**Rail-guided pallet transfer vehicle**

**Who needs it**
- Drinks warehouses that feed many stations from one closed loop of floor track. Several driverless vehicles share the loop, all running one way. Each takes one pallet on or off sideways.
- The warehouse runs the fleet and pays for every repair and lost hour.

**Volume and price**
- 200 vehicles a year, each with a share of track: one straight length and part of a U-turn.
- Middle price class.

**Load and handover**
- Pallet 1,200 mm along the track, 1,000 mm across; 1,000 kg. A misweighed pallet of 1,300 kg must do no damage.
- Stations stand outside the loop only. Their conveyors are 800 mm high, begin 800 mm from the track's centre line and run at 14 m/min.

**Travel**
- 160 m/min on straights, at least 30 m/min in bends.
- Opposite lanes at most 4.2 m apart, centre to centre.
- Stop from full speed within 4 m, overloaded.

**Size and mass**
- At most 1,900 mm long, so that queues stay short.
- At most 700 kg empty, for the hall's hoist.

**Site**
- Indoors, 5 to 35 °C, dust and dripping drinks, no hosing.
- Floor uneven by up to 8 mm either way.
- 400 V three-phase supply. Duty 20 hours a day, without charging breaks.

**Safety and service**
- Fenced loop. Emergency stop at both ends, lockable main switch, no collisions between vehicles.
- Two fitters change a worn wheel or failed travel drive beside the track within an hour.

**Maker**
- A small-series machine builder with sheet-metal, welding, machining, painting and assembly shops. Regular suppliers cover castings, forgings, profiles, plastics, circuit boards, drives and controls.

---

**What the loop and the pallet ask for**

I allow 600 kg for the vehicle, so an overloaded one weighs 1,900 kg and puts 1900 × 9.81 / 4 = 4.7 kN on each wheel. Handover is worse. A pallet's leading edge meets the station 800 mm out, when its centre is 300 mm off the track's middle. With a 900 mm gauge the outer wheels then carry 12.75 × 750 / 900 + 2.9 = 13.6 kN, or 6.8 kN each. I use that for rails, wheels and frame.

The lane limit allows a mean bend radius of 2.1 m. I take 1,400 mm for the inner rail, which puts the lanes 3.7 m apart.

**Getting four wheels round a tight bend**

Fixed axles are the cheap choice. With a 1,000 mm wheelbase on a 1,400 mm radius, each inner wheel would stand asin(500/1400) = 21° askew and scrub. A wheelbase short enough for 3° would be 147 mm, which cannot carry a pallet. So every wheel gets its own yoke, which swivels ±30° on a kingpin above it. Four 75 mm rollers grip the rail's head 130 mm ahead of and behind the axle and steer the yoke.

The outer wheels also need side travel. The inner kingpins lie on a chord, so at constant gauge the outer wheels fall 40 mm short of their rail. Starting the outer curve 70 mm earlier narrows the gauge toward the apex and cuts the demand to 32 mm. Each support yoke hangs on two profile rails with ±40 mm of travel. Both rails sit in seats milled in one set-up on one base, shimmed under the welded frame, because two separately welded seats would not lie parallel enough.

**Driving on one rail**

A driven pair across the track would need speeds in the ratio 2300 : 1400 in the bend. Two driven wheels on the inner rail turn alike, within about 4 % even where a bend begins. 160 m/min on a 200 mm wheel is 255 rpm, so a 1,450 rpm motor needs 5.7 : 1. Each 1.5 kW motor gives 52 N m at the wheel, 104 at peak. Two peaks make 2,080 N, about 1.1 m/s² with a normal load after rolling drag.

Each motor has a 20 N m brake: 2 × 20 × 5.7 / 0.1 = 2,280 N. With 0.1 s to respond, 1,900 kg stops from full speed in 3.2 m. The price of one-sided braking is yaw: 2,280 N × 450 mm over a 1,000 mm wheelbase pushes each drive yoke sideways with 1,030 N, or 515 N per loaded roller. The rollers are rated at 150 kg.

The wheel is a sand-cast iron core with an 8 mm polyurethane tyre, pressed and keyed on a C45 axle. The yoke is welded from 12 and 15 mm laser-cut S235. Its two bearing bores will not line up perfectly, so I use self-aligning 2208 bearings, one located and one free to float 2 mm either way. That saves boring the welded yoke; only its pilot, stop-pin and roller-pin holes are reamed afterwards.

**A rail that also holds everything else**

A steel beam would need brackets welded on for ties, conductors and hooks. An aluminium extrusion, 60 wide and 110 high, brings two T-slots per flank and a groove for the anti-lift hooks. Between feet 730 mm apart, 6.8 kN bends it to about 16 MPa, where 6063-T6 yields at about 170. The curves come from the same profile, rolled soft and then aged.

Each foot is an M20 stud that turns in an anchored plate and screws into the rail, which gives 10 mm up or down. Every foot of the inner rail also has a tie to the outer one, since the inner rail takes the steering force.

For power, a battery at an average of 1 kW would have to hold 20 kWh. Four conductor bars on the loop side of the inner rail weigh nothing on the vehicle and need no breaks. A collector rides on each drive yoke, so it follows the rail.

**The deck**

A roller deck would need some nine driven rollers, each longer than the pallet. Two chain strands 960 mm apart do the same with one shaft. I choose 12B chain with straight plates; its top lies at 722 + 70 + 8 = 800 mm. The rollers run on the ridge of an HDPE strip, and the chain returns inside its extruded beam. At a friction of 0.15, 1,300 kg asks for 12,750 × 0.15 × 0.07 = 134 N m. A 0.75 kW motor through 45 : 1 gives 200 N m and 14.1 m/min. Its 100 mm key bears 42 MPa at that torque.

The guides leave 1,230 mm for the 1,200 mm pallet and flare at the station side. Stoppers close the loop side. Photocells halt the pallet, so the deck needs no encoder.

**Frame, boxes and covers**

The beams lie at ±480 mm along the track and the kingpins at ±500, so the pallet's weight enters the frame only about 120 mm from the kingpins. The frame is 100 × 50 × 4 tube, welded in a fixture. At 200 a year, sheet parts are laser-cut and folded; no press tool would pay.

Power gear sits in the rear box, control in the front one, each mostly on a backplate wired at the bench. Fans draw air through mats under the power box's floor, and it leaves through mats in the tapered walls, so drips from above find no open slot. Motor, brake and encoder leads leave each drive yoke in a rolling loop that follows the swivel. The collector's lead is hard-wired, so no plug lies ahead of the main switch.

**Not hitting the vehicle ahead**

A safety scanner looks 4 m ahead between the rails, more than the 3.2 m stop. In bends that field would meet the outer rail, so it shrinks to 250 mm while a speed relay confirms 38 m/min or less. That is too short to guard, because the two bumpers reach past it. A second scanner, which looks out over the rails, takes over there. By layout it sees the leader 360 mm before the bumpers meet, and a stop from 38 m/min takes 230 mm. In a queue, at up to 10 m/min, only the bumper edges guard: the stop takes 28 mm and the edge still gives 36 mm after it switches.

**Building and repairing it**

The frame is welded, painted and fitted with clips and rivet nuts while bare. Floats and wheel units bolt in from below, then come trays, boxes, top plate, beams, deck drive, controls, bumpers and covers. On site the vehicle rolls on from an open rail end.

A wheel unit comes off whole: isolator locked, side cover off, plugs out, collector unscrewed, hooks off, vehicle hoisted by its outer tubes, four M12 bolts out. The wheel or motor is then changed on the bench while a spare unit runs. Nobody may reach under a vehicle that only hangs: before those bolts are loosened it must rest on trestles, and the unit on a lift table, which takes minutes from the hour. One set goes with every loop: four trestles, 800 mm high, for the ends of the inner tubes, where no yoke reaches, and a table that sinks to 300 mm. A drive unit is 446 mm tall with its collector bracket, so it rolls out 34 mm below the kingpin plates.

**Check against the brief**

- Payload: rail and deck drive bear 1,300 kg by the sums above; tyres, wheel bearings and welded frame are to be load-tested. Pallet: met, 15 mm free each side.
- Handover: met, 800 mm high and 14.1 m/min. With the chain take-up fully out the deck reaches 766 mm, 34 mm short of the station.
- Speed: met, 160 m/min; 35 in bends.
- Lanes: met, 3.7 m. Length: met, 1,696 mm over the bumper edges.
- Stop: 3.2 m on a dry rail. Overloaded, the two driven tyres need a friction of 0.24 on average, and the rear one more, since braking shifts load forward; a wet rail is to be tested. Empty, the brakes can lock the wheels. At 0.4 friction the vehicle still slows at 2 m/s², but the tyres may flatten, so a gentler way to brake an empty vehicle has yet to be worked out.
- Mass: 600 kg is an estimate; to be weighed.
- Floor: met, 10 mm either way.
- Supply and duty: 400 V without charging met; tyre and shoe life to be tested.
- Dust: to be tested. Drips: missed until the 400 V parts are shielded, then to be tested. The vehicle as a whole is only IP20, so hosing stays forbidden. That rating promises nothing against drips either: all 400 V parts, bars and collectors included, must be shielded to IPX2 at least. How is to be worked out, as the guide rollers leave little room above the bars.
- Heat: to be tested. I estimate that 330 W warm the power box's air by 17 K, to 52 °C in a hall at 35 °C. What the inverters and the power supply still deliver at that must be worked out from their derating, and so must the warmth of the control box, which has no fan.
- Safety: stop buttons at both ends and lockable switch met; the fence, its gate interlocks and the loop's cabinet aren't in the model yet and are still to be laid out; the scanner fields are to be proved on the loop. In a queue the soft edges may still touch, at 10 m/min at most, so "no collisions" is missed there. The second scanner is a type with two fields, so that a shorter one can stay on in a queue. How that one is drawn is to be worked out: it must see the leader, in bends too, before the edges meet by more than the 28 mm stop plus the scanner's measuring error.
- One-hour change: to be tested. Price: not costed, so the middle class isn't shown; parts and work are to be priced before release.

The weak spot I watch is the rail's foot. With the rail set to its highest, the side push of 1,030 N would act 153 mm above the lower nuts of an M16 stud. Alone, that stud would see 158 N m on a 13.5 mm core, about 650 MPa, just past its yield of 640. Ties and neighbouring feet share this, and a side-load test must show how much. For a single stop I don't lean on that share: the studs are M20, in foot plates 15 mm thick. The ties pass 10 mm above these plates, which leaves the rail its full way down. The M20 studs' taller nuts shorten the arm to 144 mm, so one stud's 16.9 mm core sees 148 N m, about 310 MPa. But every start at peak torque pushes each drive yoke with 2,080 × 0.45 = 940 N, front and rear in opposite ways, and an M20 thread endures only about 45 MPa either way. Alone, a stud would see 135 N m, about 280 MPa. I must therefore work out the share, and the test must also show that it keeps each stud below 45 MPa; if it doesn't, the feet need side braces before release. The roller pins are not hardened, so their nuts get 25 N m and no more.

The model below still has unshielded bars and no queue field. Shields and field both hold up its release, since several vehicles share every loop.

design.py (build123d, millimetres) builds the pieces and their assembly, and ends with product, the parts list, where each made piece names the folder of its shop programs. Its other words: bodies: what moves as one, the first standing still; joins: how the copies of a body hold; joints: a tree, each at 0 in the pose drawn; stops: copies that meet at the end of a range; couples: gears, screws, belts and cables; cables: drawn only; order: each copy with the way it comes from, and how far; show: about six seconds of the product at work; stands: false if it is held, hung or bolted down; mounted: what a wall, door or bench holds; carries: the load of its use; yearly: how many are made in a year; spec: the ratings, loads, sizes and flows of such a product; drives: what moves each axis; tools: tool points with their payload. Part 1 of 5:

FILE: design.py
"""Rail-guided pallet transfer vehicle with a two-strand chain deck, on a length of its loop track.

x runs across the track, y along it; the vehicle drives toward -y and turns toward -x.
"""
import math
from collections import defaultdict
from contextlib import contextmanager

from build123d import *


# ---------------------------------------------------------------- track
GAUGE = 900
RAIL_W, RAIL_FOOT, RAIL_TOP = 60, 90, 200
RAIL_SLOTS = (108, 134)  # heights of the T-slots in both flanks
RAIL_GROOVE, RAIL_GROOVE_DEEP = (155, 167), 16  # the anti-lift hooks run here
RAIL_FLOOR = 24  # bottom wall, tapped for the levelling studs
SLOT_OPEN, SLOT_LIP, SLOT_WIDE, SLOT_DEEP = 8.2, 3, 16.5, 11  # T-slot 8, for M8 slot nuts
STRAIGHT_L = 2500  # one length of the endless loop
CURVE_R, CURVE_ANGLE, CURVE_Y = 1400, 105, -800  # inner rail: the first part of the U-turn
NARROWING = 70  # the outer curve starts earlier, so the gauge is this much less at the apex
STRAIGHT_FEET = (160, 890, 1620, 2350)  # from the rail's end at the curve
TIE_ANGLES = (3, 31, 59, 87)
OUTER_FEET = range(3, 102, 14)
FOOT_L, FOOT_W, FOOT_T, STUD_L, ANCHORS = 220, 70, 15, 120, (-85, 85)
FOOT_TURN = -25  # the plates lie askew, so that their anchors stand beside the ties
SADDLE_L, SADDLE_W, SADDLE_T = 180, 56, 6  # under the rail at each foot
ANCHOR_TOP = 32  # the anchor studs are drawn from the floor up
TIE_SIDE, TIE_WALL, TIE_L, TIE_HOLES, TIE_TOP = 30, 4, 710, 670, 55  # 10 over the foot plates, so that the rail can come down that far
TIE_BRACKET_W, TIE_BRACKET_T, TIE_BOLT = 70, 6, 20
BRACKET_SCREWS = [(y, z) for y in (-TIE_BOLT, TIE_BOLT) for z in RAIL_SLOTS]
FEED_Y, RAIL_EARTH_Y = 2150, 2440  # where the mains reaches the conductor bars, and its earth the rail
BOND_Y, BOND_ANGLE = 80, 6  # an earth wire bridges the inner rail's joint
STATION, TAG_D, TAG_DEEP = 1000, 10, 4.5
POLES = (97, 117, 137, 157)  # conductor bars, 20 apart, from below: earth, L1, L2, L3
BAR_BACK, BAR_FRONT, BAR_CONTACT, BAR_H = 40, 56, 44.5, 14.7  # from the rail's middle

# ---------------------------------------------------------------- wheel units
WHEELBASE, SWIVEL, FLOAT = 1000, 30, 40  # the whole U-turn asks for 21 degrees and 32 mm
WHEEL_D, WHEEL_W, CORE_D, HUB_D, HUB_W, WHEEL_BORE = 200, 60, 184, 76, 70, 45
AXLE_Z = RAIL_TOP + WHEEL_D / 2
CHEEK_IN, CHEEK_T, CHEEK_BORE = 40, 12, 92
CHEEK_OUT = CHEEK_IN + CHEEK_T
BEARING_IN, BEARING_OUT = 42, 65  # self-aligning 2208, 40 x 80 x 23
AXLE_SEAT, RING_SEAT, WHEEL_SEAT = 40.02, 80.02, 45.04  # 40 m5 for the ring that turns, 80 H7 for the one that stands; 45 r6 in the wheel
BEARING_FLOAT = 2  # either way, of the inboard bearing: it takes up the welded yoke's scatter
CARTRIDGE_D, CARTRIDGE_FACE, CARTRIDGE_HUB = 124, 64, 92
CARTRIDGE_BOLTS = [(a * 38, b * 38) for a in (-1, 1) for b in (-1, 1)]
CROWN_Z, CROWN_T, CROWN_W, CROWN_L = 408, 15, 132, 184
CROWN_TOP = CROWN_Z + CROWN_T
KINGPIN_BOLTS = [(a * 25, b * 45) for a in (-1, 1) for b in (-1, 1)]
KINGPIN_FLANGE, KINGPIN_SHOULDER, KINGPIN_TOP = 438, 450, 521
KINGPIN_CUPS, TAPER_T = (470, 486), 20  # backs of the two 32010, 50 x 80 x 20
HOUSING_D, HOUSING_FLANGE_D, HOUSING_Z, HOUSING_FLANGE, HOUSING_TOP = 100, 176, 440, (460, 480), 510
HOUSING_BOLTS = [(a * 45, b * 51) for a in (-1, 1) for b in (-1, 1)]
STOP_R, STOP_PIN, STOP_HOLE, STOP_SLOT, STOP_DEEP = 74, 12, 11.97, 14, 10
STOP_ARC = SWIVEL - math.degrees((STOP_SLOT - STOP_PIN) / 2 / STOP_R)
ROLLER_D, ROLLER_W, ROLLER_Z, ROLLER_Y, ROLLER_PLAY, ECCENTRIC = 75, 25, 184.5, 130, 0.6, 1.5
ROLLER_X = (RAIL_W + ROLLER_D) / 2 + ROLLER_PLAY
ROLLER_BAR_Z, ROLLER_BAR_Y, ROLLER_BAR_W = (205, 220), (105, 160), 184
PIN_KEY_FIT, PIN_KEY_DEEP, PIN_PILOT, PIN_PILOT_DEEP = 10.1, 10, 10.2, 13  # a 10 mm hexagon key from below sets the eccentric, and holds it against its nut
SENSOR_BOLTS, READER_Y, READER_Z = [(-15, 142), (15, 142)], 182, (RAIL_TOP + 8, RAIL_TOP + 48)
TAGS = (300, STATION - WHEELBASE // 2 + READER_Y - CURVE_Y - NARROWING)  # the curve's and the station's
HOOK_BOLTS = [(-20, 224), (20, 224)]
COLLECTOR_BOLTS, COLLECTOR_X, COLLECTOR_SCREWS = [(-35, 392), (35, 392)], -146, [(0, 107), (0, 147)]
COLLECTOR_T, LEAD_CLIP_Z, COLLECTOR_ENTRY = 5, 262, (COLLECTOR_X + 12, 0, 182)
LEAD_BRACKET_W, LEAD_FACE, LEAD_BRACKET_Z, LEAD_BRACKET_SCREWS = (76, 26), 134, 322, [(-28, 82), (28, 82)]  # on the side of each yoke that looks to the vehicle's middle
LOW_CLIP_Z, LOOP_CLIP_Z, CHEEK_CLIP, CLIP_SPACER = 346, 376, (92, 314), 30
DRIVE_LOOP_X, SUPPORT_LOOP_X = -104, -145  # the crests of the rolling loops in which the leads leave the yokes
GEARBOX_W, HOLLOW_SHAFT_L, GEARBOX_X = 130, 138, 145
TRAVEL_RATIO, DECK_RATIO = 5.7, 45
TRAVEL_DRIVE = dict(bore=30, key=(8, 18.3), low=-78, high=102, lug=(0, 88), wheel=124, offset=10, motor=176, length=205)
TERMINAL_BOX_W, TERMINAL_BOX_Y, COWL_CLIP, TERMINAL_BOX_CLIP = 96, (120, 220), (0, 365, 101), (205, 102)  # the encoder's lead is clipped to tapped bosses of the motor
DECK_DRIVE = dict(bore=35, key=(10, 20.8), low=-100, high=60, lug=(-60, -70), wheel=100, offset=-35, motor=156, length=180)
TRAVEL_DRIVE["entries"] = [((side * TERMINAL_BOX_W / 2, 151, 96), (side, 0, 0)) for side in (-1, 1)]  # mouth and direction of each M16 cable entry
DECK_DRIVE["entries"] = [((-100, 220, DECK_DRIVE["offset"]), (0, 1, 0))]
WHEEL_KEY, GEARBOX_KEY, SPROCKET_KEY, DECK_KEY = (14, 9, 56, 5.5), (8, 7, 50, 4), (10, 8, 32, 5), (10, 8, 100, 5)  # DIN 6885 A: b, h, l, t1
TRAVEL_PIN_D, DECK_PIN_D, TORQUE_SPIGOT, TORQUE_SPIGOT_L, TORQUE_TAP = 30, 36, 16, 11, 28
BUSH_BORE, BUSH_D, BUSH_L, BUSH_PROUD, HEAVY_WASHER_T = 20, 40, 46, 2, 6  # rubber between two steel sleeves; the inner one stands proud at both ends
FLOAT_PLATE_T, FLOAT_ARM, FLOAT_Y = 15, 32, 122
FLOAT_TOP = HOUSING_FLANGE[1] + FLOAT_PLATE_T
SLIDE_L, SLIDE_H, SLIDE_SCREWS = 160, 30, (-60, 0, 60)  # profile rail 20 (ISO 12090)
CARRIAGE_SCREWS = [(a * 18, b * 16) for a in (-1, 1) for b in (-1, 1)]
BASE_X, BASE_ARM, BASE_T, BASE_WINDOW, SLIDE_SEAT, SEAT_DEEP = (-92, 140), 84, 20, 96, 21, 2
BASE_Z, BRIDGE_BOLTS, SHIM_T = FLOAT_TOP + SLIDE_H - SEAT_DEEP, (-76, 110), 2
BASE_BOLTS = [(x, y) for x in BRIDGE_BOLTS for y in (-FLOAT_Y, FLOAT_Y)]
BRIDGE_W, BRIDGE_T, BRIDGE_Z = 60, 20, BASE_Z + BASE_T + SHIM_T
FLOAT_STOP_D, FLOAT_STOP_L, FLOAT_STOP_Y = 16, 40, 32
FLOAT_STOP_X = FLOAT + FLOAT_ARM + FLOAT_STOP_D / 2
FLOAT_STOP_HOLES = [(a * FLOAT_STOP_X, b * (FLOAT_Y + FLOAT_STOP_Y)) for a in (-1, 1) for b in (-1, 1)]

# ---------------------------------------------------------------- chassis
TUBE_W, TUBE_H, TUBE_WALL, TUBE_R = 50, 100, 4, 6
CHASSIS_Z, CHASSIS_TOP = 500, 600
INNER_X, OUTER_X, LONG_L, END_PLATE_T = 330, 620, 1460, 6
CROSS_Y, SHORT_X, SHORT_Y = (-520, 0, 520), (INNER_X + OUTER_X) / 2, 290
CROSS_L, SHORT_L = 2 * INNER_X - TUBE_W, OUTER_X - INNER_X - TUBE_W
LINK_CLIP_Y, CLIP_REACH, BUNDLE_D = -86, 16, 20
BUNDLE_CLIP_X, BUNDLE_CLIP_Z = 40, 545  # on a flank of the short tubes
CURVE_SCANNER_BOLTS = (-690, -650)
CLIP_SCREWS = (*CURVE_SCANNER_BOLTS, -SHORT_Y, LINK_CLIP_Y, SHORT_Y)  # under the long tubes
PORT_D, PORT_Y, PORT_Z = 30, 357, 525  # cables pass through the long tubes here
FIXTURE_HOLES = [(a * 78, b * 75) for a in (-1, 1) for b in (-1, 1)]  # hold the kingpin plates for boring, and locate them for welding
TOP_SCREWS = (-705, -200, 200, 705)
PAD_W, PAD_Y, PAD_T, PAD_BOLTS, PAD_BOLT_Y = 80, (405, 515), 20, (-20, 20), 423
TRAY_X, TRAY_W, TRAY_H, TRAY_L, TRAY_SCREW_X, TRAY_SCREW_Y = 100, 150, 40, 1036, 87, 508

# ---------------------------------------------------------------- covers and boxes
SHEET, PLATE = 1.5, 3
BODY_W, BODY_L = 1420, 1500
COVER_IN, COVER_LOW, COVER_R = 342, 275, 20
RIB_W = 40  # stiffens the side covers' lower edge
TOP_W, TOP_Z = 1000, CHASSIS_TOP + PLATE
BUMPER_L, BUMPER_SIDE, BUMPER_WALL, BUMPER_Y = 1496, 30, 3, 773
EDGE_DEEP, EDGE_GIVE = 60, 36  # the edge gives this far after it has switched; a stop from 10 m/min takes 28
BUMPER_SCREWS, EDGE_SCREWS = (-400, -130, 130, 400), (-650, -220, 220, 650)
BUMPER_Z, EDGE_LEAD_X = CHASSIS_TOP - BUMPER_SIDE // 2, -180
BUMPER_STOP_L, BUMPER_SET = 22, 2  # the bar is set against stops on the four long tubes, and then screwed fast in the top plate's slots
BOX_W, BOX_LOW, BOX_TOP = 584, 115, 599
BOX_BACK, BOX_BACK_W, BOX_KNEE = -545, 410, -680  # tapered to clear the swivelling yokes
BOX_FRONT, BOX_SIDE, BOX_FLOOR = -BODY_L / 2 + SHEET, BOX_W / 2 - 2, BOX_LOW + 3
BOX_BOLTS, CLAMP_T = [(x, z) for x in (-150, 150) for z in (522, 578)], 6
CLAMP_FACE = BOX_BACK - SHEET - CLAMP_T
FRAME_EARTH, BOX_EARTH, COVER_EARTH, ROOF_EARTH, BACKPLATE_EARTH = (175, 550), (-715, 530), (215, 360), (-220, 700), (170, 330)  # M6, on masked metal
REFLECTOR_W, REFLECTOR_Y, SENSOR_H = 200, -734, 42  # the target of the next vehicle's gap sensor
COVER_TOP = 567  # the covers come straight off under the bumper; a fixed header closes the box behind it
COVER_SCREWS, HEADER_SCREWS = [(x, z) for x in (-274, 274) for z in (135, 545)], [(-274, BUMPER_Z), (274, BUMPER_Z)]
RATING_PLATE, RATING_Z = (150, 58), 243
ISOLATOR = (150, 250)
SWITCH_BODY, SWITCH_TABS, ROD_SIDE, ROD_END = (56, 60, 70), (-37, 37), 6, 158  # on the backplate, with a rod to the handle on the cover
GLAND_Z = 478
GLAND_LANES = (46, 73, 100, 127, 154)
FRONT_GLANDS, REAR_GLANDS = GLAND_LANES, (*(-x for x in GLAND_LANES[:4]), *GLAND_LANES)
RESISTOR_Z, RESISTOR_BOLTS, RESISTOR_GAP, RESISTOR_GLANDS = 180, (-112, 112), 20, [(-150, 135), (-180, 135)]  # low down, 250 under the cables
MOUNTS = [(x, z) for x in (-170, 170) for z in (170, 430)]
BACKPLATE_Y, BACKPLATE_W, BACKPLATE_Z = BOX_BACK - SHEET - 20, 370, (155, 445)
PLATE_FACE = BACKPLATE_Y - PLATE
DIN_X, DIN_Z, DIN_L, DIN_SCREWS, TERMINALS_Z = {"switchgear": -30, "control": -20}, 205, 300, (-120, 120), 550
INVERTER_Z, INVERTER_H = 362, 128
INVERTER_X, DECK_INVERTER_X = (-102, 12), 106
BOARD, BOARD_T, BOARD_Z, STANDOFF_H = (200, 120), 1.6, 360, 10
BOARD_HOLES = [(a * 94, b * 54) for a in (-1, 0, 1) for b in (-1, 1)]
BOARD_SOCKETS = {"radio": (-76, 52), "panel": (-50, 52), "photocells": (-22, 52), "measuring wheel": (22, 52), "mark reader": (48, 52), "station link": (74, 52),
                 "relays": (-72, -52), "supply": (-26, -52), "drives": (24, -52), "gap sensor": (72, -52)}
PHASES = ("L1", "L2", "L3")
RAIL_DEVICES = {  # width, height, depth, and the poles from the left
    "Mains filter": (50, 100, 90, (*PHASES, "earth")),
    "Circuit breaker": (54, 86, 72, PHASES),
    "Contactor": (45, 78, 88, ("coil", "mirror", *PHASES)),
    "Power supply": (55, 100, 100, ("24 V", "0 V", "earth", *PHASES)),
    "Mains terminals": (64, 64, 48, [f"{end} {pole}" for end in ("front", "rear") for pole in (*PHASES, "earth")]),
    "Earth terminals": (36, 64, 48, ("filter", "backplate", "cover", "box", "top plate", "frame")),
    "Terminal block": (50, 64, 48, ("24 V", "0 V", "bus A", "bus B", "bus 0 V", "brake 1", "brake 2", "brake 3", "brake 0 V", "screen")),
    "Safety terminals": (80, 64, 48, [f"{circuit} {k}" for circuit in ("stop A", "stop B", "thermostat", "edge", "coil", "feedback", "slow", "creep") for k in (1, 2)]),
    "Safety relay": (67.5, 98, 110, ("curve scanner", "24 V", "front stop", "rear stop", "panel", "gap sensor", "permit", "thermostat", "slow", "creep", "feedback", "coils", "edges", "brakes")),
    "Speed relay": (22.5, 90, 110, ("24 V", "outputs", "front encoder", "rear encoder")),
    "Edge monitor": (22.5, 98, 110, ("24 V", "front edge", "rear edge", "output")),
    "Brake relay": (16, 80, 70, ("contact", "coil")),
    "Fuse terminal": (6, 58, 75, ("24 V",)),
    "Partition": (4, 76, 56, ()),
    "End stop": (8, 50, 36, ())}
MOUNTING_RAILS = {  # the middle of each in its box, and what it carries between its end stops
    "switchgear": ((DIN_X["switchgear"], PLATE_FACE, DIN_Z), ("Fuse terminal", "Power supply", "Contactor", "Contactor", "Mains filter", "Circuit breaker")),
    "terminals": ((0, CLAMP_FACE, TERMINALS_Z), ("Safety terminals", "Terminal block", "Speed relay", "Partition", "Earth terminals", "Mains terminals")),
    "control": ((DIN_X["control"], PLATE_FACE, DIN_Z), ("Fuse terminal", "Safety relay", "Edge monitor", "Brake relay", "Brake relay", "Brake relay", "Safety terminals", "Terminal block"))}
FANS, FAN_BORE, FAN_SCREWS = [(-65, -665), (65, -665)], 114, [(a * 52.5, b * 52.5) for a in (-1, 1) for b in (-1, 1)]
FILTER_SIDE, FILTER_T, MAT_D, MAT_T, OUTLET_Z = 125, 10, 118, 8, 490  # 60 m3/h come in under the fans and leave by the tapered walls, all through mats; 330 W warm them by 17 K
SCANNER_Y, SCANNER_HEAD, SCANNER_Z, SCANNER_LAMP_Z = -700, 70, (72, 98, 152), 86  # only its head hangs under the front box
GAP_SENSOR_SCREWS = [(-43, SCANNER_Y), (43, SCANNER_Y)]
CURVE_SCANNER, CURVE_SCANNER_W, CURVE_SCANNER_Z = (-OUTER_X, -660), 80, (246, 252, 272, 345)  # its window lies between the rails' heads and the side cover's edge
CURVE_SCANNER_BACK, SCANNER_BRACKET_W, SCANNER_BRACKET_T = CURVE_SCANNER[1] + CURVE_SCANNER_W / 2, 60, 6
CURVE_SCANNER_SCREWS, SCANNER_CLIP = [(x - OUTER_X, 310) for x in (-20, 20)], (-OUTER_X, 440)
SCANNER_GLAND = 0.215  # of the way along the control box's tapered wall

# ---------------------------------------------------------------- controls on the top plate
CONSOLE_T, CONSOLE_Y = 2, (-740, -664)
PANEL_X, PANEL_W, PANEL_Z, PANEL_DEVICES, DEVICE_Z = 10, 340, (623, 713), (-96, -36, 14, 62, 108), 678
STOP_X, STOP_W, STOP_Z, STOP_BUTTON_Z = 457, 130, (TOP_Z, 701), 655
PANEL_FEET, STOP_FEET, CONSOLE_FOOT_Y, CONSOLE_HOLE_Z = (-120, 120), (-22, 22), -705, 650
PANEL_HOLE = 22.3  # IEC 60947-5-1, for 22 mm devices
PENDANT_SOCKET = (-703, DEVICE_Z)  # in the panel's right side, for the fitter's enabling switch
DUCT_L, DUCT_Y, DUCT_TOP, DUCT_SCREWS, DUCT_SCREW_Y = 1000, (-660, -595), 675, (-420, 60, 420), -583
RADIO_X, RADIO_Y, RADIO_Z, RADIO_W, AERIAL_TOP = -242, -718, (690, 843), 80, 1247
RADIO_SCREWS, RADIO_FEET, RADIO_FOOT_Y, RADIO_T = [(0, 720), (0, 810)], (-25, 55), -690, 6
RADIO_KEYPAD, RADIO_DISPLAY, RADIO_FACE, RADIO_EARTH = (703, 742), (765, 828), RADIO_Y - 32, (56, 668)
LINK_AT, LINK_SCREWS = (480, 0), (-32, 32)  # optical station link
CABLE_HOLES = [(150, -630), (-240, -250), (400, 0)]
ROOF_GLAND = (-150, 630)  # keeps spills off the inverters
DECK_LANES = (-45, 430)
DECK_CLIPS = [(x + CLIP_REACH, y) for x in DECK_LANES for y in (-250, 250)]
TOP_NUTS = ([(x, DUCT_SCREW_Y) for x in DUCT_SCREWS] + [(PANEL_X + x, CONSOLE_FOOT_Y) for x in PANEL_FEET] + [(RADIO_X + x, RADIO_FOOT_Y) for x in RADIO_FEET]
            + [(side * (STOP_X + x), side * CONSOLE_FOOT_Y) for side in (-1, 1) for x in STOP_FEET] + [(LINK_AT[0], LINK_AT[1] + y) for y in LINK_SCREWS] + DECK_CLIPS)

# ---------------------------------------------------------------- deck
PITCH, TEETH, LINKS, LINK_H = 19.05, 23, 160, 16.13  # chain 12B-1 (ISO 606), straight plates
CHAIN_ROLLER_D = 12.07
SPROCKET_R = PITCH / 2 / math.sin(math.pi / TEETH)
SPROCKET_X, CHAIN_SPAN = 663, (LINKS - TEETH) * PITCH / 2
IDLER_X, TAKE_UP = CHAIN_SPAN - SPROCKET_X, 20  # with a new chain; the take-up is worth one pair of links
CHAIN_Y, SHAFT_Z, SHAFT_D, SHAFT_L = 480, 722, 35, 998  # the gearbox lies 18 under the pallet
CHAIN_TOP = SHAFT_Z + SPROCKET_R + LINK_H / 2
BEAM_L, BEAM_W, BEAM_Z, BEAM_SLOTS, BEAM_FLANGE = 1490, 70, (620, 788), (690, 760), (38, 10)
BEAM_CHANNEL, BEAM_BED, BEAM_WEB = 42, 774, 634  # chain channel, and the seats of the two wear strips
BEAM_CUT_X, BEAM_CUT_Z = 580, 702  # opened at both ends for the sprockets
BEAM_IN, BEAM_OUT = CHAIN_Y - BEAM_W / 2, CHAIN_Y + BEAM_W / 2
STRIP_W, STRIP_FLOOR, RIDGE_W = 40, 782, 11  # the chain's rollers run on the ridge, its plates clear the floor
STRIP_SCREWS, RETURN_SCREWS = [(x, y) for x in (-60, 0, 60) for y in (-11.3, 11.3)], [(690, 0), (725, 0)]  # held at one place, so that the strips can grow with heat
DECK_PLATE_T = 15
BEARING_PLATE_BOLTS, FLANGE_BOLTS = [(-565, 760), (-565, 690), (-730, 690)], (-65, 65)
TAKE_UP_X, TAKE_UP_Z, TAKE_UP_BOLTS = (230, 745), (674, 786), [(270, 760), (430, 690), (672, 690), (716, 690)]
JACK_X, JACK_T, JACK_Z, JACK_TAP, JACK_BOLTS = (178, 228), 20, 735, 20, [(191, 760), (215, 760)]
STOPPER_T, STOPPER_X, STOPPER_TOP, STOPPER_BOLT = 6, -687, 870, 778  # its upper bolt is tapped into the beam and takes the blow in shear
END_CAP_T, END_CAP_SCREW = 2, 731
GUIDE_X, GUIDE_Y, GUIDE_Z, GUIDE_W, GUIDE_WALL = (-650, 643), 627.5, (805, 850), 25, 4
FLARE_R, FLARE_ANGLE, FLARE_L = 75, 18, 84  # each bar's entry end is bent out by 30, to catch a pallet that comes aside or askew
GUIDE_BRACKETS, BRACKET_T, BRACKET_BOLTS = (-385, 360), 6, (-25, 25)
POSTS, POST_W, POST_T, POST_Z, POST_SCREWS, PHOTOCELL_Z = (0, 618), 46, 6, (715, 955), (817, 838), 925
JUNCTION_X = 535
DUCT_HOLES, DUCT_BACK_HOLE = [(PANEL_X, CONSOLE_HOLE_Z), (STOP_X, CONSOLE_HOLE_Z), (RADIO_X - 55, TOP_Z + 18)], (JUNCTION_X - 65, CONSOLE_HOLE_Z)
DECK_GEARBOX_Y = -298
DECK_PIN_L = BEAM_IN - DECK_PLATE_T + DECK_GEARBOX_Y - GEARBOX_W // 2
TRAVEL_PIN_L = GEARBOX_X - GEARBOX_W / 2 - CHEEK_OUT

# ---------------------------------------------------------------- threads in tube and sheet
RIVET_NUTS = {4: (6, 5, 11), 5: (7, 5, 12), 6: (9, 6, 14), 8: (11, 6, 16)}  # hole, plain neck, length
RIVET_SINK = 1
SUNK, SUNK_HOLE = 0.5, {4: 4.5, 5: 5.5, 20: 22}  # ISO 10642 heads lie half a millimetre down

# ---------------------------------------------------------------- keyed round plugs
SOCKET_L, SOCKET_TAP, PLUG_L = 16, 12, 30
SIGNAL_SOCKETS = {  # mouth and direction of each M12 socket (IEC 61076-2-101)
    "Travel motor encoder": [((0, 417, 51), (0, 0, 1))],
    "Measuring arm": [((45, 220, 277), (0, 0, 1))],
    "Mark reader": [((0, READER_Y, READER_Z[1] + 12), (0, 0, 1))],
    "Station link": [((-26, 0, 37), (-1, 0, 0))],
    "Curve scanner": [((CLIP_REACH - OUTER_X, CURVE_SCANNER_BACK - 12, CURVE_SCANNER_Z[3] + SOCKET_L), (0, 0, 1))],
    "Gap sensor": [((side * 62, SCANNER_Y, 137), (side, 0, 0)) for side in (-1, 1)]}


# ================================================================ sketch and feature helpers
def outline(*corners):
    """A face through corners (u, v) or (u, v, radius)."""
    points, ends = [Vector(c[0], c[1]) for c in corners], []
    for k, (corner, p) in enumerate(zip(corners, points)):
        a, b = (points[k - 1] - p).normalized(), (points[(k + 1) % len(points)] - p).normalized()
        r, half = corner[2] if len(corner) > 2 else 0, math.radians(a.get_angle(b)) / 2
        ends.append((p + a * r / math.tan(half), p + (a + b).normalized() * (r / math.sin(half) - r), p + b * r / math.tan(half)) if r else (p,))
    edges = []
    for this, following in zip(ends, ends[1:] + ends[:1]):
        if len(this) == 3:
            edges.append(Edge.make_three_point_arc(*this))
        if (following[0] - this[-1]).length > 1e-6:
            edges.append(Edge.make_line(this[-1], following[0]))
    face = Face(Wire(edges))
    return face if face.normal_at().Z > 0 else -face


def rectangle(u0, u1, v0, v1, r=0):
    return outline((u0, v0, r), (u1, v0, r), (u1, v1, r), (u0, v1, r))


def folded(t, radius, *line):
    """Section of a folded sheet: one face follows the line, the metal lies to its left. A third number is a bend's own inner radius."""
    points, near, far = [Vector(p[0], p[1]) for p in line], [], []
    ways = [(b - a).normalized() for a, b in zip(points, points[1:])]
    for given, p, a, b in zip(line, points, ways[:1] + ways, ways + ways[-1:]):
        q = p + Vector(-a.Y - b.Y, a.X + b.X) * t / (1 + a.dot(b))
        r, turn = given[2] if len(given) > 2 else radius, a.cross(b).Z
        outer, inner = (0, 0) if abs(turn) < 1e-9 else (r + t, r) if turn > 0 else (r, r + t)
        near.append((p.X, p.Y, outer))
        far.append((q.X, q.Y, inner))
    return outline(*near, *far[::-1])


def across(axis, a, b):
    """The sketch plane from which an extrusion of b - a fills a to b along the axis."""
    return {"X": Plane.YZ.offset(a), "Y": Plane.XZ.offset(-b), "Z": Plane.XY.offset(a)}[axis]


def prism(axis, a, b, face, mode=Mode.ADD):
    plane = across(axis, a, b)
    extrude(plane * face, amount=b - a, dir=plane.z_dir, mode=mode)


def block(x0, x1, y0, y1, z0, z1, mode=Mode.ADD):
    prism("Z", z0, z1, rectangle(x0, x1, y0, y1), mode)


def bosses(axis, a, b, d, spots=((0, 0),), mode=Mode.ADD):
    with BuildSketch(mode=Mode.PRIVATE) as sketch:
        with Locations(*spots):
            Circle(d / 2)
    prism(axis, a, b, sketch.sketch, mode)


def holes(axis, a, b, d, spots=((0, 0),)):
    bosses(axis, a, b, d, spots, Mode.SUBTRACT)


def slots(axis, a, b, length, width, spots, angle=0, mode=Mode.SUBTRACT):
    with BuildSketch(mode=Mode.PRIVATE) as sketch:
        with Locations(*spots):
            SlotOverall(length, width, rotation=angle)
    prism(axis, a, b, sketch.sketch, mode)


def nut_holes(d, way, wall, spots):
    """Countersunk holes for blind rivet nuts, at points of a face that looks along way."""
    r = RIVET_NUTS[d][0] / 2
    with Locations(*[Plane(spot, z_dir=way) for spot in spots]):
        CounterSinkHole(r, r + RIVET_SINK, wall, 90)


def sink_d(d):
    return round(2.24 * d + 2 * SUNK, 2)


def sunk_holes(d, spots, level, way=(0, 0, 1)):
    """Holes for countersunk screws, in a level face that looks along way."""
    with Locations(*[Plane((x, y, level), z_dir=way) for x, y in spots]):
        CounterSinkHole(SUNK_HOLE[d] / 2, sink_d(d) / 2, 20, 90)


def signal_sockets(piece):
    with Locations(*[Plane(mouth, z_dir=way) for mouth, way in SIGNAL_SOCKETS[piece]]):
        Cylinder(6, SOCKET_L, align=(Align.CENTER, Align.CENTER, Align.MAX))


def hexagon(flats):
    return outline(*[(flats / math.sqrt(3) * math.cos(k * math.pi / 3), flats / math.sqrt(3) * math.sin(k * math.pi / 3)) for k in range(6)])


def spin(*profile, mode=Mode.ADD):
    """Revolves a profile of (radius, z) about Z."""
    revolve(Plane.XZ * outline(*profile), Axis.Z, mode=mode)


def ring(bore, outside, z0, z1):
    with BuildPart() as part:
        spin((bore / 2, z0), (outside / 2, z0), (outside / 2, z1), (bore / 2, z1))
    return part.part


def tube(axis, a, b, u0, u1, v0, v1, wall, r):
    prism(axis, a, b, rectangle(u0, u1, v0, v1, r))
    prism(axis, a, b, rectangle(u0 + wall, u1 - wall, v0 + wall, v1 - wall, max(r - wall, 0)), Mode.SUBTRACT)


def t_slot(face, z):
    """Corners of a T-slot at height z in a flank that looks along +u, going upward."""
    low = [(face, -SLOT_OPEN / 2), (face - SLOT_LIP, -SLOT_OPEN / 2), (face - SLOT_LIP, -SLOT_WIDE / 2), (face - SLOT_DEEP, -SLOT_WIDE / 2)]
    return [(u, z + v) for u, v in low] + [(u, z - v) for u, v in low[::-1]]


def mirrored(half):
    return half + [(-u, v) for u, v in half[::-1]]


def keyway(key, shaft_d, at):
    """A closed keyway on the +x side of a shaft along Z."""
    slots("X", shaft_d / 2 - key[3], shaft_d, key[2], key[0], [(0, at)], 90)


# ================================================================ track
RAIL_HALF = RAIL_W / 2
RAIL_OUTLINE = mirrored([(RAIL_HALF, RAIL_FOOT), *t_slot(RAIL_HALF, RAIL_SLOTS[0]), *t_slot(RAIL_HALF, RAIL_SLOTS[1]),
                         (RAIL_HALF, RAIL_GROOVE[0]), (RAIL_HALF - RAIL_GROOVE_DEEP, RAIL_GROOVE[0]), (RAIL_HALF - RAIL_GROOVE_DEEP, RAIL_GROOVE[1]),
                         (RAIL_HALF, RAIL_GROOVE[1]), (RAIL_HALF, RAIL_TOP - 2), (RAIL_HALF - 2, RAIL_TOP)])
RAIL_HOLLOW = mirrored([(13, RAIL_FOOT + RAIL_FLOOR), (13, 145), (8, 150), (8, 171), (11, 174), (23, 174), (23, 191)])


def make_straight_rail():
    with BuildPart() as rail:
        prism("Y", 0, STRAIGHT_L, outline(*RAIL_OUTLINE))
        prism("Y", 0, STRAIGHT_L, outline(*RAIL_HOLLOW), Mode.SUBTRACT)
        holes("Z", RAIL_FOOT, RAIL_FOOT + RAIL_FLOOR, 20, [(0, y) for y in STRAIGHT_FEET])
        holes("Z", RAIL_TOP - TAG_DEEP, RAIL_TOP, TAG_D, [(0, y) for y in TAGS])
    return rail.part


def bent(corners, radius, mode=Mode.ADD):
    """Sweeps a section round the curve's centre, from +x toward -y."""
    revolve(Plane.XZ * outline(*[(radius + c[0], *c[1:]) for c in corners]), -Axis.Z, CURVE_ANGLE, mode=mode)


def curved_rail(radius, feet):
    with BuildPart() as rail:
        bent(RAIL_OUTLINE, radius)
        bent(RAIL_HOLLOW, radius, Mode.SUBTRACT)
        holes("Z", RAIL_FOOT, RAIL_FOOT + RAIL_FLOOR, 20, [Vector(radius, 0).rotate(Axis.Z, -a) for a in feet])
    return rail.part


def make_inner_curve():
    return curved_rail(CURVE_R, TIE_ANGLES)


def make_outer_curve():
    return curved_rail(CURVE_R + GAUGE, OUTER_FEET)


def make_foot_plate():
    with BuildPart() as plate:
        prism("Z", 0, FOOT_T, rectangle(-FOOT_L / 2, FOOT_L / 2, -FOOT_W / 2, FOOT_W / 2, 5))
        sunk_holes(20, [(0, 0)], 0, (0, 0, -1))  # the stud turns in the plate
        holes("Z", 0, FOOT_T, 14, [(x, 0) for x in ANCHORS])
    return plate.part


def make_rail_saddle():
    z = (RAIL_FOOT - SADDLE_T, RAIL_FOOT)
    with BuildPart() as saddle:
        prism("Z", *z, rectangle(-SADDLE_W / 2, SADDLE_W / 2, -SADDLE_L / 2, SADDLE_L / 2, 4))
        holes("Z", *z, 21)
    return saddle.part


def make_tie_bracket():
    with BuildPart() as bracket:
        prism("Y", -TIE_BRACKET_W / 2, TIE_BRACKET_W / 2, folded(TIE_BRACKET_T, 8, (RAIL_HALF, 149), (RAIL_HALF, TIE_TOP), (145, TIE_TOP)))
        holes("X", RAIL_HALF, RAIL_HALF + TIE_BRACKET_T, 9, BRACKET_SCREWS)
        slots("Z", TIE_TOP, TIE_TOP + TIE_BRACKET_T, 60, 9, [(97, 0)])  # sets the gauge
    return bracket.part


def make_fishplate():
    x = (RAIL_HALF, RAIL_HALF + TIE_BRACKET_T)
    with BuildPart() as plate:
        prism("X", *x, rectangle(-32, 32, RAIL_SLOTS[0] - 15, RAIL_SLOTS[1] + 15, 4))
        holes("X", *x, 9, BRACKET_SCREWS)
    return plate.part


def make_backing_plate():
    x, z = (RAIL_HALF, RAIL_HALF + TIE_BRACKET_T), RAIL_SLOTS[0]
    with BuildPart() as plate:
        prism("X", *x, rectangle(-TIE_BRACKET_W / 2, TIE_BRACKET_W / 2, z - 14, z + 14, 3))
        holes("X", *x, 9, BRACKET_SCREWS[::2])
    return plate.part


def make_tie():
    with BuildPart() as tie:
        tube("X", -TIE_L / 2, TIE_L / 2, -TIE_SIDE / 2, TIE_SIDE / 2, -TIE_SIDE, 0, TIE_WALL, 4)
        nut_holes(8, (0, 0, 1), TIE_WALL, [(-TIE_HOLES / 2, 0, 0), (TIE_HOLES / 2, 0, 0)])
    return tie.part


BAR_SHELL = [(-BAR_BACK, -BAR_H / 2, 5), (-BAR_BACK, BAR_H / 2, 5), (-BAR_FRONT, BAR_H / 2), (-BAR_FRONT, 3), (-52, 3), (-52, 5.5), (-42, 5.5, 3),
             (-42, -5.5, 3), (-52, -5.5), (-52, -3), (-BAR_FRONT, -3), (-BAR_FRONT, -BAR_H / 2)]
BAR_COPPER = [(-42, -5.5, 3), (-42, 5.5, 3), (-52, 5.5), (-52, 3.5), (-BAR_CONTACT, 3.5), (-BAR_CONTACT, -3.5), (-52, -3.5), (-52, -5.5)]


def conductor(section, radius=None):
    with BuildPart() as bar:
        if radius:
            bent(section, radius)
        else:
            prism("Y", 0, STRAIGHT_L, outline(*section))
    return bar.part


def make_feed_box():
    with BuildPart() as box:
        prism("Z", 0, 4, rectangle(-112, -18, -88, 88, 10))
        prism("Z", 4, 44, rectangle(-110, -20, -70, 70, 8))
        prism("Z", 44, 52, rectangle(-112, -18, -72, 72, 10))
        bosses("X", -138, -110, 30, [(0, 24)])  # gland M25: the cable from the loop's cabinet ends here
    return box.part


def make_conductor_joint():
    with BuildPart() as connector:
        block(-52, -RAIL_HALF - 3, -25, 25, POLES[0] - 11, POLES[-1] + 11)
        for z in POLES:
            block(-52, -BAR_BACK, -25, 25, z - BAR_H / 2, z + BAR_H / 2, Mode.SUBTRACT)
    return connector.part


def make_conductor_hanger():
    with BuildPart() as hanger:
        block(-52, -RAIL_HALF, -8, 8, POLES[0] - 11, POLES[-1] + 11)
        for z in POLES:
            block(-52, -BAR_BACK, -8, 8, z - BAR_H / 2, z + BAR_H / 2, Mode.SUBTRACT)
        holes("X", -52, -BAR_BACK, 12, [(0, RAIL_SLOTS[1])])
        with Locations(Plane((-BAR_BACK + 1, 0, RAIL_SLOTS[1]), z_dir=(-1, 0, 0))):
            CounterSinkHole(2.75, 5.6, 12, 90)
        holes("X", -BAR_BACK, 1 - BAR_BACK, 11.2, [(0, RAIL_SLOTS[1])])
    return hanger.part


# ================================================================ wheel units, about the kingpin's axis; +x is inboard
def make_yoke_crown():
    with BuildPart() as crown:
        prism("Z", CROWN_Z, CROWN_TOP, rectangle(-CROWN_W / 2, CROWN_W / 2, -CROWN_L / 2, CROWN_L / 2, 10))
        holes("Z", CROWN_Z, CROWN_TOP, 25)  # kingpin's pilot
        holes("Z", CROWN_Z, CROWN_TOP, 13.5, KINGPIN_BOLTS)
        holes("Z", CROWN_Z, CROWN_TOP, STOP_HOLE, [(0, STOP_R)])
        holes("Z", CROWN_Z, CROWN_TOP, 6, [(x, side * y) for x, y in LEAD_BRACKET_SCREWS for side in (-1, 1)])
    return crown.part


def make_yoke_cheek():
    toe, sill = ROLLER_BAR_Y[1] - 8, ROLLER_BAR_Y[0]
    half = [(sill, 210), (sill, ROLLER_BAR_Z[1]), (toe, ROLLER_BAR_Z[1]), (toe, 240), (80, CROWN_Z)]
    with BuildPart() as cheek:
        prism("X", CHEEK_IN, CHEEK_OUT, outline(*mirrored(half)))
        holes("X", CHEEK_IN, CHEEK_OUT, CHEEK_BORE, [(0, AXLE_Z)])
        holes("X", CHEEK_IN, CHEEK_OUT, 8, [(y, AXLE_Z + z) for y, z in CARTRIDGE_BOLTS] + HOOK_BOLTS + COLLECTOR_BOLTS)
        holes("X", CHEEK_IN, CHEEK_OUT, 6, mirrored([CHEEK_CLIP]))
        holes("X", CHEEK_IN, CHEEK_OUT, TORQUE_SPIGOT, [(0, AXLE_Z + TRAVEL_DRIVE["lug"][1])])
    return cheek.part


def make_roller_bar():
    with BuildPart() as bar:
        prism("Z", *ROLLER_BAR_Z, rectangle(-ROLLER_BAR_W / 2, ROLLER_BAR_W / 2, *ROLLER_BAR_Y, 15))
        holes("Z", *ROLLER_BAR_Z, 14, [(x, ROLLER_Y + ECCENTRIC) for x in (-ROLLER_X, ROLLER_X)])
        holes("Z", *ROLLER_BAR_Z, 8, SENSOR_BOLTS)
    return bar.part


KINGPIN_RELIEF, KINGPIN_SEAT, CUP_SEAT = (500, 504), 50.03, 79.96  # 50 n6 for the lower cone; 80 P7 for the cups
KINGPIN = [(0, 413), (11.5, 413), (12.49, 414), (12.49, CROWN_TOP), (62, CROWN_TOP), (63, CROWN_TOP + 1), (63, KINGPIN_FLANGE - 1), (62, KINGPIN_FLANGE),
           (30, KINGPIN_FLANGE), (30, KINGPIN_SHOULDER - 1), (29.5, KINGPIN_SHOULDER), (KINGPIN_SEAT / 2, KINGPIN_SHOULDER), (KINGPIN_SEAT / 2, KINGPIN_CUPS[0] + 2),
           (25, KINGPIN_CUPS[0] + 3), (25, KINGPIN_RELIEF[0]), (23.8, KINGPIN_RELIEF[0]),
           (23.8, KINGPIN_RELIEF[1]), (25, KINGPIN_RELIEF[1]), (25, KINGPIN_TOP - 1), (24, KINGPIN_TOP), (0, KINGPIN_TOP)]  # seal land 60, M50 x 1.5


def make_kingpin():
    with BuildPart() as kingpin:
        spin(*KINGPIN)
        holes("Z", CROWN_TOP, KINGPIN_FLANGE, 12, KINGPIN_BOLTS)
    return kingpin.part


HOUSING_OUTSIDE = [(49, HOUSING_Z), (50, HOUSING_Z + 1), (50, HOUSING_FLANGE[0]), (HOUSING_FLANGE_D / 2, HOUSING_FLANGE[0]), (HOUSING_FLANGE_D / 2, HOUSING_FLANGE[1]),
                   (HOUSING_D / 2 - 0.02, HOUSING_FLANGE[1]), (HOUSING_D / 2 - 0.02, HOUSING_TOP - 1), (49, HOUSING_TOP)]
HOUSING_INSIDE = [(41, HOUSING_Z), (CUP_SEAT / 2, HOUSING_Z + 1), (CUP_SEAT / 2, KINGPIN_CUPS[0]), (36, KINGPIN_CUPS[0]), (36, KINGPIN_CUPS[1]), (CUP_SEAT / 2, KINGPIN_CUPS[1]),
                  (CUP_SEAT / 2, HOUSING_TOP - 1), (41, HOUSING_TOP)]


def make_kingpin_housing():
    with BuildPart() as housing:
        spin(*HOUSING_OUTSIDE, *HOUSING_INSIDE[::-1])
        holes("Z", *HOUSING_FLANGE, 12, HOUSING_BOLTS)
        with BuildSketch(Plane.XY.offset(HOUSING_FLANGE[0])):  # the ends of this slot stop the swivel
            SlotArc(Edge.make_circle(STOP_R, start_angle=90 - STOP_ARC, end_angle=90 + STOP_ARC), STOP_SLOT)
        extrude(amount=STOP_DEEP, mode=Mode.SUBTRACT)
    return housing.part


CORE_RECESS = [(HUB_D / 2, HUB_W / 2), (HUB_D / 2 + 4, 8, 5), (CORE_D / 2 - 14, 8, 5), (CORE_D / 2 - 11, WHEEL_W / 2)]  # as cast
CORE_HALF = [(WHEEL_BORE / 2, HUB_W / 2 - 1), (WHEEL_BORE / 2 + 1, HUB_W / 2), *CORE_RECESS, (CORE_D / 2, WHEEL_W / 2)]
CORE_KEYWAY = 26.3


def make_wheel_core():
    with BuildPart() as core:
        spin(*CORE_HALF, *[(c[0], -c[1], *c[2:]) for c in CORE_HALF[::-1]])
        block(0, CORE_KEYWAY, -WHEEL_KEY[0] / 2, WHEEL_KEY[0] / 2, -HUB_W, HUB_W, Mode.SUBTRACT)
    return core.part


def make_wheel_tyre():
    with BuildPart() as tyre:
        spin((CORE_D / 2, -WHEEL_W / 2), (WHEEL_D / 2, -WHEEL_W / 2, 3), (WHEEL_D / 2, WHEEL_W / 2, 3), (CORE_D / 2, WHEEL_W / 2))
    return tyre.part


AXLE_END, AXLE_GROOVE = 71, (37.5, 1.85)  # groove for DIN 471 40 x 1.75
AXLE_STEP, AXLE_TIP = GEARBOX_X - HOLLOW_SHAFT_L / 2, GEARBOX_X + HOLLOW_SHAFT_L / 2 - 3
AXLE_TAP = 28


def groove(r, groove_d, z0, z1):
    return [(r, z0), (groove_d / 2, z0), (groove_d / 2, z1), (r, z1)]


def axle_profile(driven):
    """The wheel is pressed on, up to the collar; gearbox seat 30 g6."""
    r, seat, end = AXLE_SEAT / 2, WHEEL_SEAT / 2, AXLE_STEP if driven else AXLE_END
    common = [(0, -AXLE_END), (19, -AXLE_END), (r, 1 - AXLE_END), *groove(r, AXLE_GROOVE[0], -BEARING_OUT - AXLE_GROOVE[1], -BEARING_OUT), (r, -BEARING_IN),
              (25, -BEARING_IN), (25, -HUB_W / 2), (seat, -HUB_W / 2), (seat, HUB_W / 2 - 2), (seat - 1, HUB_W / 2 - 1), (r, HUB_W / 2 - 1),
              *groove(r, AXLE_GROOVE[0], BEARING_OUT, BEARING_OUT + AXLE_GROOVE[1]), (r, end - 1), (19, end)]
    return common + ([(14.99, end), (14.99, AXLE_TIP - 1), (14, AXLE_TIP), (0, AXLE_TIP)] if driven else [(0, end)])


def make_drive_axle():
    with BuildPart() as axle:
        spin(*axle_profile(True))
        keyway(WHEEL_KEY, WHEEL_BORE, 0)
        keyway(GEARBOX_KEY, TRAVEL_DRIVE["bore"], GEARBOX_X)
        holes("Z", AXLE_TIP - AXLE_TAP, AXLE_TIP, 10)
    return axle.part


def make_support_axle():
    with BuildPart() as axle:
        spin(*axle_profile(False))
        keyway(WHEEL_KEY, WHEEL_BORE, 0)
    return axle.part


AXLE_SPACER = (40.2, 50, HUB_W / 2, BEARING_IN)


def make_axle_spacer():
    return ring(*AXLE_SPACER)


def make_end_washer():
    return ring(11, 42, 0, 6)


LIP_BORE, BORE_GROOVE = 71, (83.5, 2.65)  # groove for DIN 472 80 x 2.5
CARTRIDGE_ENDS = {False: (CHEEK_IN - 1, BEARING_OUT + BEARING_FLOAT + 1), True: (CHEEK_IN - 2, BEARING_OUT + 7)}


def cartridge_outside(locating):
    (low, high), spigot, flange, hub = CARTRIDGE_ENDS[locating], CHEEK_BORE / 2 - 0.02, CARTRIDGE_D / 2, CARTRIDGE_HUB / 2
    return [(spigot - 1, low), (spigot, low + 1), (spigot, CHEEK_OUT), (flange, CHEEK_OUT), (flange, CARTRIDGE_FACE - 1), (flange - 1, CARTRIDGE_FACE),
            (hub, CARTRIDGE_FACE), (hub, high - 1), (hub - 1, high)]


def cartridge_inside(locating):
    """The outboard bearing is located between a lip and a circlip; the inboard one slides in a plain bore."""
    (low, high), r = CARTRIDGE_ENDS[locating], RING_SEAT / 2
    mouth = LIP_BORE / 2 if locating else r
    held = [(mouth, BEARING_IN), (r, BEARING_IN), *groove(r, BORE_GROOVE[0], BEARING_OUT, BEARING_OUT + BORE_GROOVE[1])]
    return [(mouth + 0.5, low), (mouth, low + 0.5), *held * locating, (r, high - 1), (r + 1, high)]


def cartridge(locating):
    with BuildPart() as part:
        spin(*cartridge_outside(locating), *cartridge_inside(locating)[::-1])
        holes("Z", CHEEK_OUT, CARTRIDGE_FACE, 9, CARTRIDGE_BOLTS)
    return part.part


def make_bearing_cartridge():
    return cartridge(False)


def make_locating_cartridge():
    return cartridge(True)


JOURNAL, JOURNAL_R, SMALL_GROOVE = (ROLLER_Z - 7, ROLLER_Z + 7), 9.99, (19, 1.3)  # 20 g6 for a 6204 whose inner ring stands; groove for DIN 471 20 x 1.2
PIN_RELIEF, PIN_TOP = (213.5, 217.5), 239
PIN_JOURNAL = [(0, 173), (9.5, 173), (JOURNAL_R, 173.5), *groove(JOURNAL_R, SMALL_GROOVE[0], JOURNAL[0] - SMALL_GROOVE[1], JOURNAL[0]), (JOURNAL_R, JOURNAL[1]), (14, JOURNAL[1]),
               (14, ROLLER_BAR_Z[0]), (0, ROLLER_BAR_Z[0])]
PIN_SHANK = [(0, ROLLER_BAR_Z[0]), (6.98, ROLLER_BAR_Z[0]), (6.98, PIN_RELIEF[0] - 0.5), (6.5, PIN_RELIEF[0]), (4.7, PIN_RELIEF[0]), (4.7, PIN_RELIEF[1]), (6, PIN_RELIEF[1]),
             (6, PIN_TOP - 1.2), (4.8, PIN_TOP), (0, PIN_TOP)]
PIN_END, PIN_MOUTH, PIN_POINT = PIN_JOURNAL[0][1], 12, PIN_PILOT_DEEP + PIN_PILOT / 2 * math.tan(math.radians(20))


def make_eccentric_pin():
    with BuildPart() as pin:
        spin(*PIN_JOURNAL)
        revolve(Pos(0, ECCENTRIC) * (Plane.XZ * outline(*PIN_SHANK)), Axis((0, ECCENTRIC, 0), (0, 0, 1)))
        pilot = [(0, 0), (PIN_MOUTH / 2, 0), (PIN_PILOT / 2, (PIN_MOUTH - PIN_PILOT) / 2), (PIN_PILOT / 2, PIN_PILOT_DEEP), (0, PIN_POINT)]
        spin(*[(r, PIN_END + z) for r, z in pilot], mode=Mode.SUBTRACT)
        prism("Z", PIN_END, PIN_END + PIN_KEY_DEEP, hexagon(PIN_KEY_FIT), Mode.SUBTRACT)
    return pin.part


def make_anti_lift_hook():
    toe = RAIL_GROOVE[0] + 3
    with BuildPart() as hook:
        prism("Y", -34, 34, folded(6, 8, (RAIL_HALF - RAIL_GROOVE_DEEP / 2, toe), (CHEEK_OUT + 6, toe), (CHEEK_OUT + 6, 237)))
        holes("X", CHEEK_OUT, CHEEK_OUT + 6, 9, HOOK_BOLTS)
    return hook.part

def make_collector_bracket():
    outer = COLLECTOR_X - COLLECTOR_T
    with BuildPart() as bracket:
        prism("Y", -50, 50, folded(COLLECTOR_T, COLLECTOR_T, (COLLECTOR_X, 75), (COLLECTOR_X, 365), (-CHEEK_OUT, 365), (-CHEEK_OUT, 405)))
        holes("X", -CHEEK_OUT - COLLECTOR_T, -CHEEK_OUT, 9, COLLECTOR_BOLTS)
        holes("X", outer, COLLECTOR_X, 6.6, COLLECTOR_SCREWS + [(CLIP_REACH, LEAD_CLIP_Z)])
    return bracket.part


def make_lead_bracket():
    """Its upright is narrow, so that no lead chafes on an edge."""
    back, flange, (foot, upright), toe = LEAD_FACE - PLATE, (CROWN_TOP, CROWN_TOP + PLATE), (w / 2 for w in LEAD_BRACKET_W), STOP_R - 2
    with BuildPart() as bracket:
        prism("X", -upright, upright, folded(PLATE, PLATE, (toe, CROWN_TOP), (back, CROWN_TOP), (back, LEAD_BRACKET_Z)))
        prism("Z", *flange, outline((foot, toe, 4), (foot, CROWN_L / 2, 4), (upright, back - 10), (-upright, back - 10), (-foot, CROWN_L / 2, 4), (-foot, toe, 4)))
        slots("Z", *flange, 36, 16, [(0, STOP_R - 10)], 90)  # clears the stop pin
        holes("Z", *flange, 6.6, LEAD_BRACKET_SCREWS)
        holes("Y", back, LEAD_FACE, CLINCH_HOLE, [(0, LOW_CLIP_Z), (0, LOOP_CLIP_Z)])
    return bracket.part


def torque_pin_profile(d, length):
    """The spigot locates it for welding; a screw clamps the inner sleeve of the gearbox's bush on the other end."""
    r, low, seat, shoulder, top = TORQUE_SPIGOT / 2 - 0.05, -TORQUE_SPIGOT_L, BUSH_BORE / 2 - 0.03, length - BUSH_PROUD, length + BUSH_L + BUSH_PROUD - 1
    return [(0, low), (r - 1, low), (r, low + 1), (r, 0), (d / 2, 0), (d / 2, shoulder), (seat, shoulder), (seat, top - 1), (seat - 1, top), (0, top)]


def torque_pin(d, length):
    profile = torque_pin_profile(d, length)
    with BuildPart() as pin:
        spin(*profile)
        holes("Z", profile[-1][1] - TORQUE_TAP, profile[-1][1], 12)
    return pin.part


def make_torque_pin():
    return torque_pin(TRAVEL_PIN_D, TRAVEL_PIN_L)


def make_deck_torque_pin():
    return torque_pin(DECK_PIN_D, DECK_PIN_L)


def make_float_plate():
    z, arm = (HOUSING_FLANGE[1], FLOAT_TOP), FLOAT_Y + BASE_ARM / 2
    quarter = [(72, 72, 10), (FLOAT_ARM, 112, 20), (FLOAT_ARM, arm, 4)]
    half = [(x, -y, r) for x, y, r in quarter[::-1]] + quarter
    with BuildPart() as plate:
        prism("Z", *z, outline(*half, *[(-x, -y, r) for x, y, r in half]))
        holes("Z", *z, HOUSING_D)
        holes("Z", *z, 13.5, HOUSING_BOLTS)
        holes("Z", *z, 5.5, [(x, side * FLOAT_Y + y) for side in (-1, 1) for x, y in CARRIAGE_SCREWS])
    return plate.part


def make_slide_base():
    """Both profile rails of a float lie on this one plate; x = 0 lies over the rail, +x is outboard."""
    z, (x0, x1), inner, outer = (BASE_Z, BASE_Z + BASE_T), BASE_X, FLOAT_Y - BASE_ARM / 2, FLOAT_Y + BASE_ARM / 2
    half = [(BASE_WINDOW, inner, 20), (x0, inner, 4), (x0, outer, 4), (x1, outer, 10)]
    with BuildPart() as base:
        prism("Z", *z, outline(*half, *[(x, -y, r) for x, y, r in half[::-1]]))
        slots("Z", BASE_Z, BASE_Z + SEAT_DEEP, SLIDE_L + SLIDE_SEAT, SLIDE_SEAT, [(0, -FLOAT_Y), (0, FLOAT_Y)])
        holes("Z", *z, 5, [(x, y) for x in SLIDE_SCREWS for y in (-FLOAT_Y, FLOAT_Y)])
        holes("Z", *z, 8, FLOAT_STOP_HOLES + BASE_BOLTS)
    return base.part


# ================================================================ chassis
def chassis_tube(axis, length):
    tube(axis, -length / 2, length / 2, -TUBE_W / 2, TUBE_W / 2, CHASSIS_Z, CHASSIS_TOP, TUBE_WALL, TUBE_R)


def make_long_tube():
    with BuildPart() as part:
        chassis_tube("Y", LONG_L)
        holes("X", -TUBE_W, TUBE_W, PORT_D, [(-PORT_Y, PORT_Z), (PORT_Y, PORT_Z)])
        nut_holes(6, (0, 0, 1), TUBE_WALL, [(0, y, CHASSIS_TOP) for y in TOP_SCREWS])
        nut_holes(6, (0, 0, -1), TUBE_WALL, [(0, y, CHASSIS_Z) for y in CLIP_SCREWS])
    return part.part


def make_tube_end_plate():
    y = (LONG_L / 2, LONG_L / 2 + END_PLATE_T)
    with BuildPart() as plate:
        prism("Y", *y, rectangle(2 - TUBE_W / 2, TUBE_W / 2 - 2, CHASSIS_Z + 2, CHASSIS_TOP - 2, TUBE_R - 2))
        holes("Y", *y, 6, [(0, BUMPER_Z)])
    return plate.part


TRAY_SCREWS = [side * TRAY_X + x for side in (-1, 1) for x in (-TRAY_SCREW_X, TRAY_SCREW_X)]


def make_cross_tube():
    with BuildPart() as part:
        chassis_tube("X", CROSS_L)
        nut_holes(8, (0, -1, 0), TUBE_WALL, [(x, -TUBE_W / 2, z) for x, z in BOX_BOLTS])
        nut_holes(6, (0, -1, 0), TUBE_WALL, [(FRAME_EARTH[0], -TUBE_W / 2, FRAME_EARTH[1])])
        nut_holes(6, (0, 0, -1), TUBE_WALL, [(x, CROSS_Y[2] - TRAY_SCREW_Y, CHASSIS_Z) for x in TRAY_SCREWS])
    return part.part


def make_short_tube():
    with BuildPart() as part:
        chassis_tube("X", SHORT_L)
        nut_holes(6, (0, 0, -1), TUBE_WALL, [(0, 0, CHASSIS_Z)])
        nut_holes(6, (0, -1, 0), TUBE_WALL, [(x, -TUBE_W / 2, BUNDLE_CLIP_Z) for x in (-BUNDLE_CLIP_X, BUNDLE_CLIP_X)])
    return part.part


def make_kingpin_plate():
    z = (HOUSING_FLANGE[1], CHASSIS_Z)
    with BuildPart() as plate:
        prism("Z", *z, rectangle(GAUGE / 2 - OUTER_X - 12, GAUGE / 2 - INNER_X + 12, -95, 95, 10))
        holes("Z", *z, HOUSING_D)
        holes("Z", *z, 13.5, HOUSING_BOLTS)
        holes("Z", *z, 9, FIXTURE_HOLES)
    return plate.part


def make_float_bridge():
    """Spans the two long tubes over a support wheel; x = 0 lies over the rail."""
    z = (BRIDGE_Z, BRIDGE_Z + BRIDGE_T)
    with BuildPart() as bridge:
        block(INNER_X + (TUBE_W - GAUGE) / 2, OUTER_X - (TUBE_W + GAUGE) / 2, -BRIDGE_W / 2, BRIDGE_W / 2, *z)
        holes("Z", *z, 10, [(x, 0) for x in BRIDGE_BOLTS])
    return bridge.part


def make_deck_pad():
    with BuildPart() as pad:
        prism("Z", CHASSIS_TOP, CHASSIS_TOP + PAD_T, rectangle(-PAD_W / 2, PAD_W / 2, *PAD_Y, 6))
        holes("Z", CHASSIS_TOP, CHASSIS_TOP + PAD_T, 12, [(x, PAD_BOLT_Y) for x in PAD_BOLTS])
    return pad.part


def make_cable_tray():
    half, rim, low = TRAY_W / 2, TRAY_SCREW_X + 9, CHASSIS_Z - TRAY_H
    under = CHASSIS_Z - SHEET
    with BuildPart() as tray:
        prism("Y", -TRAY_L / 2, TRAY_L / 2, folded(SHEET, SHEET, (-rim, under), (-half, under), (-half, low), (half, low), (half, under), (rim, under)))
        holes("Z", under, CHASSIS_Z, 6.6, [(x, y) for x in (-TRAY_SCREW_X, TRAY_SCREW_X) for y in (-TRAY_SCREW_Y, TRAY_SCREW_Y)])
    return tray.part


def make_scanner_bracket():
    x, y, t = CURVE_SCANNER[0], CURVE_SCANNER_BACK, SCANNER_BRACKET_T
    under, low = CHASSIS_Z - t, CURVE_SCANNER_SCREWS[0][1] - 20
    with BuildPart() as bracket:
        prism("X", x - SCANNER_BRACKET_W / 2, x + SCANNER_BRACKET_W / 2, folded(t, 8, (CURVE_SCANNER_BOLTS[0] - 14, under), (y, under), (y, low)))
        holes("Z", under, CHASSIS_Z, 6.6, [(x, bolt) for bolt in CURVE_SCANNER_BOLTS])
        holes("Y", y, y + t, 5.5, CURVE_SCANNER_SCREWS)
        holes("Y", y, y + t, 6, [SCANNER_CLIP])
    return bracket.part
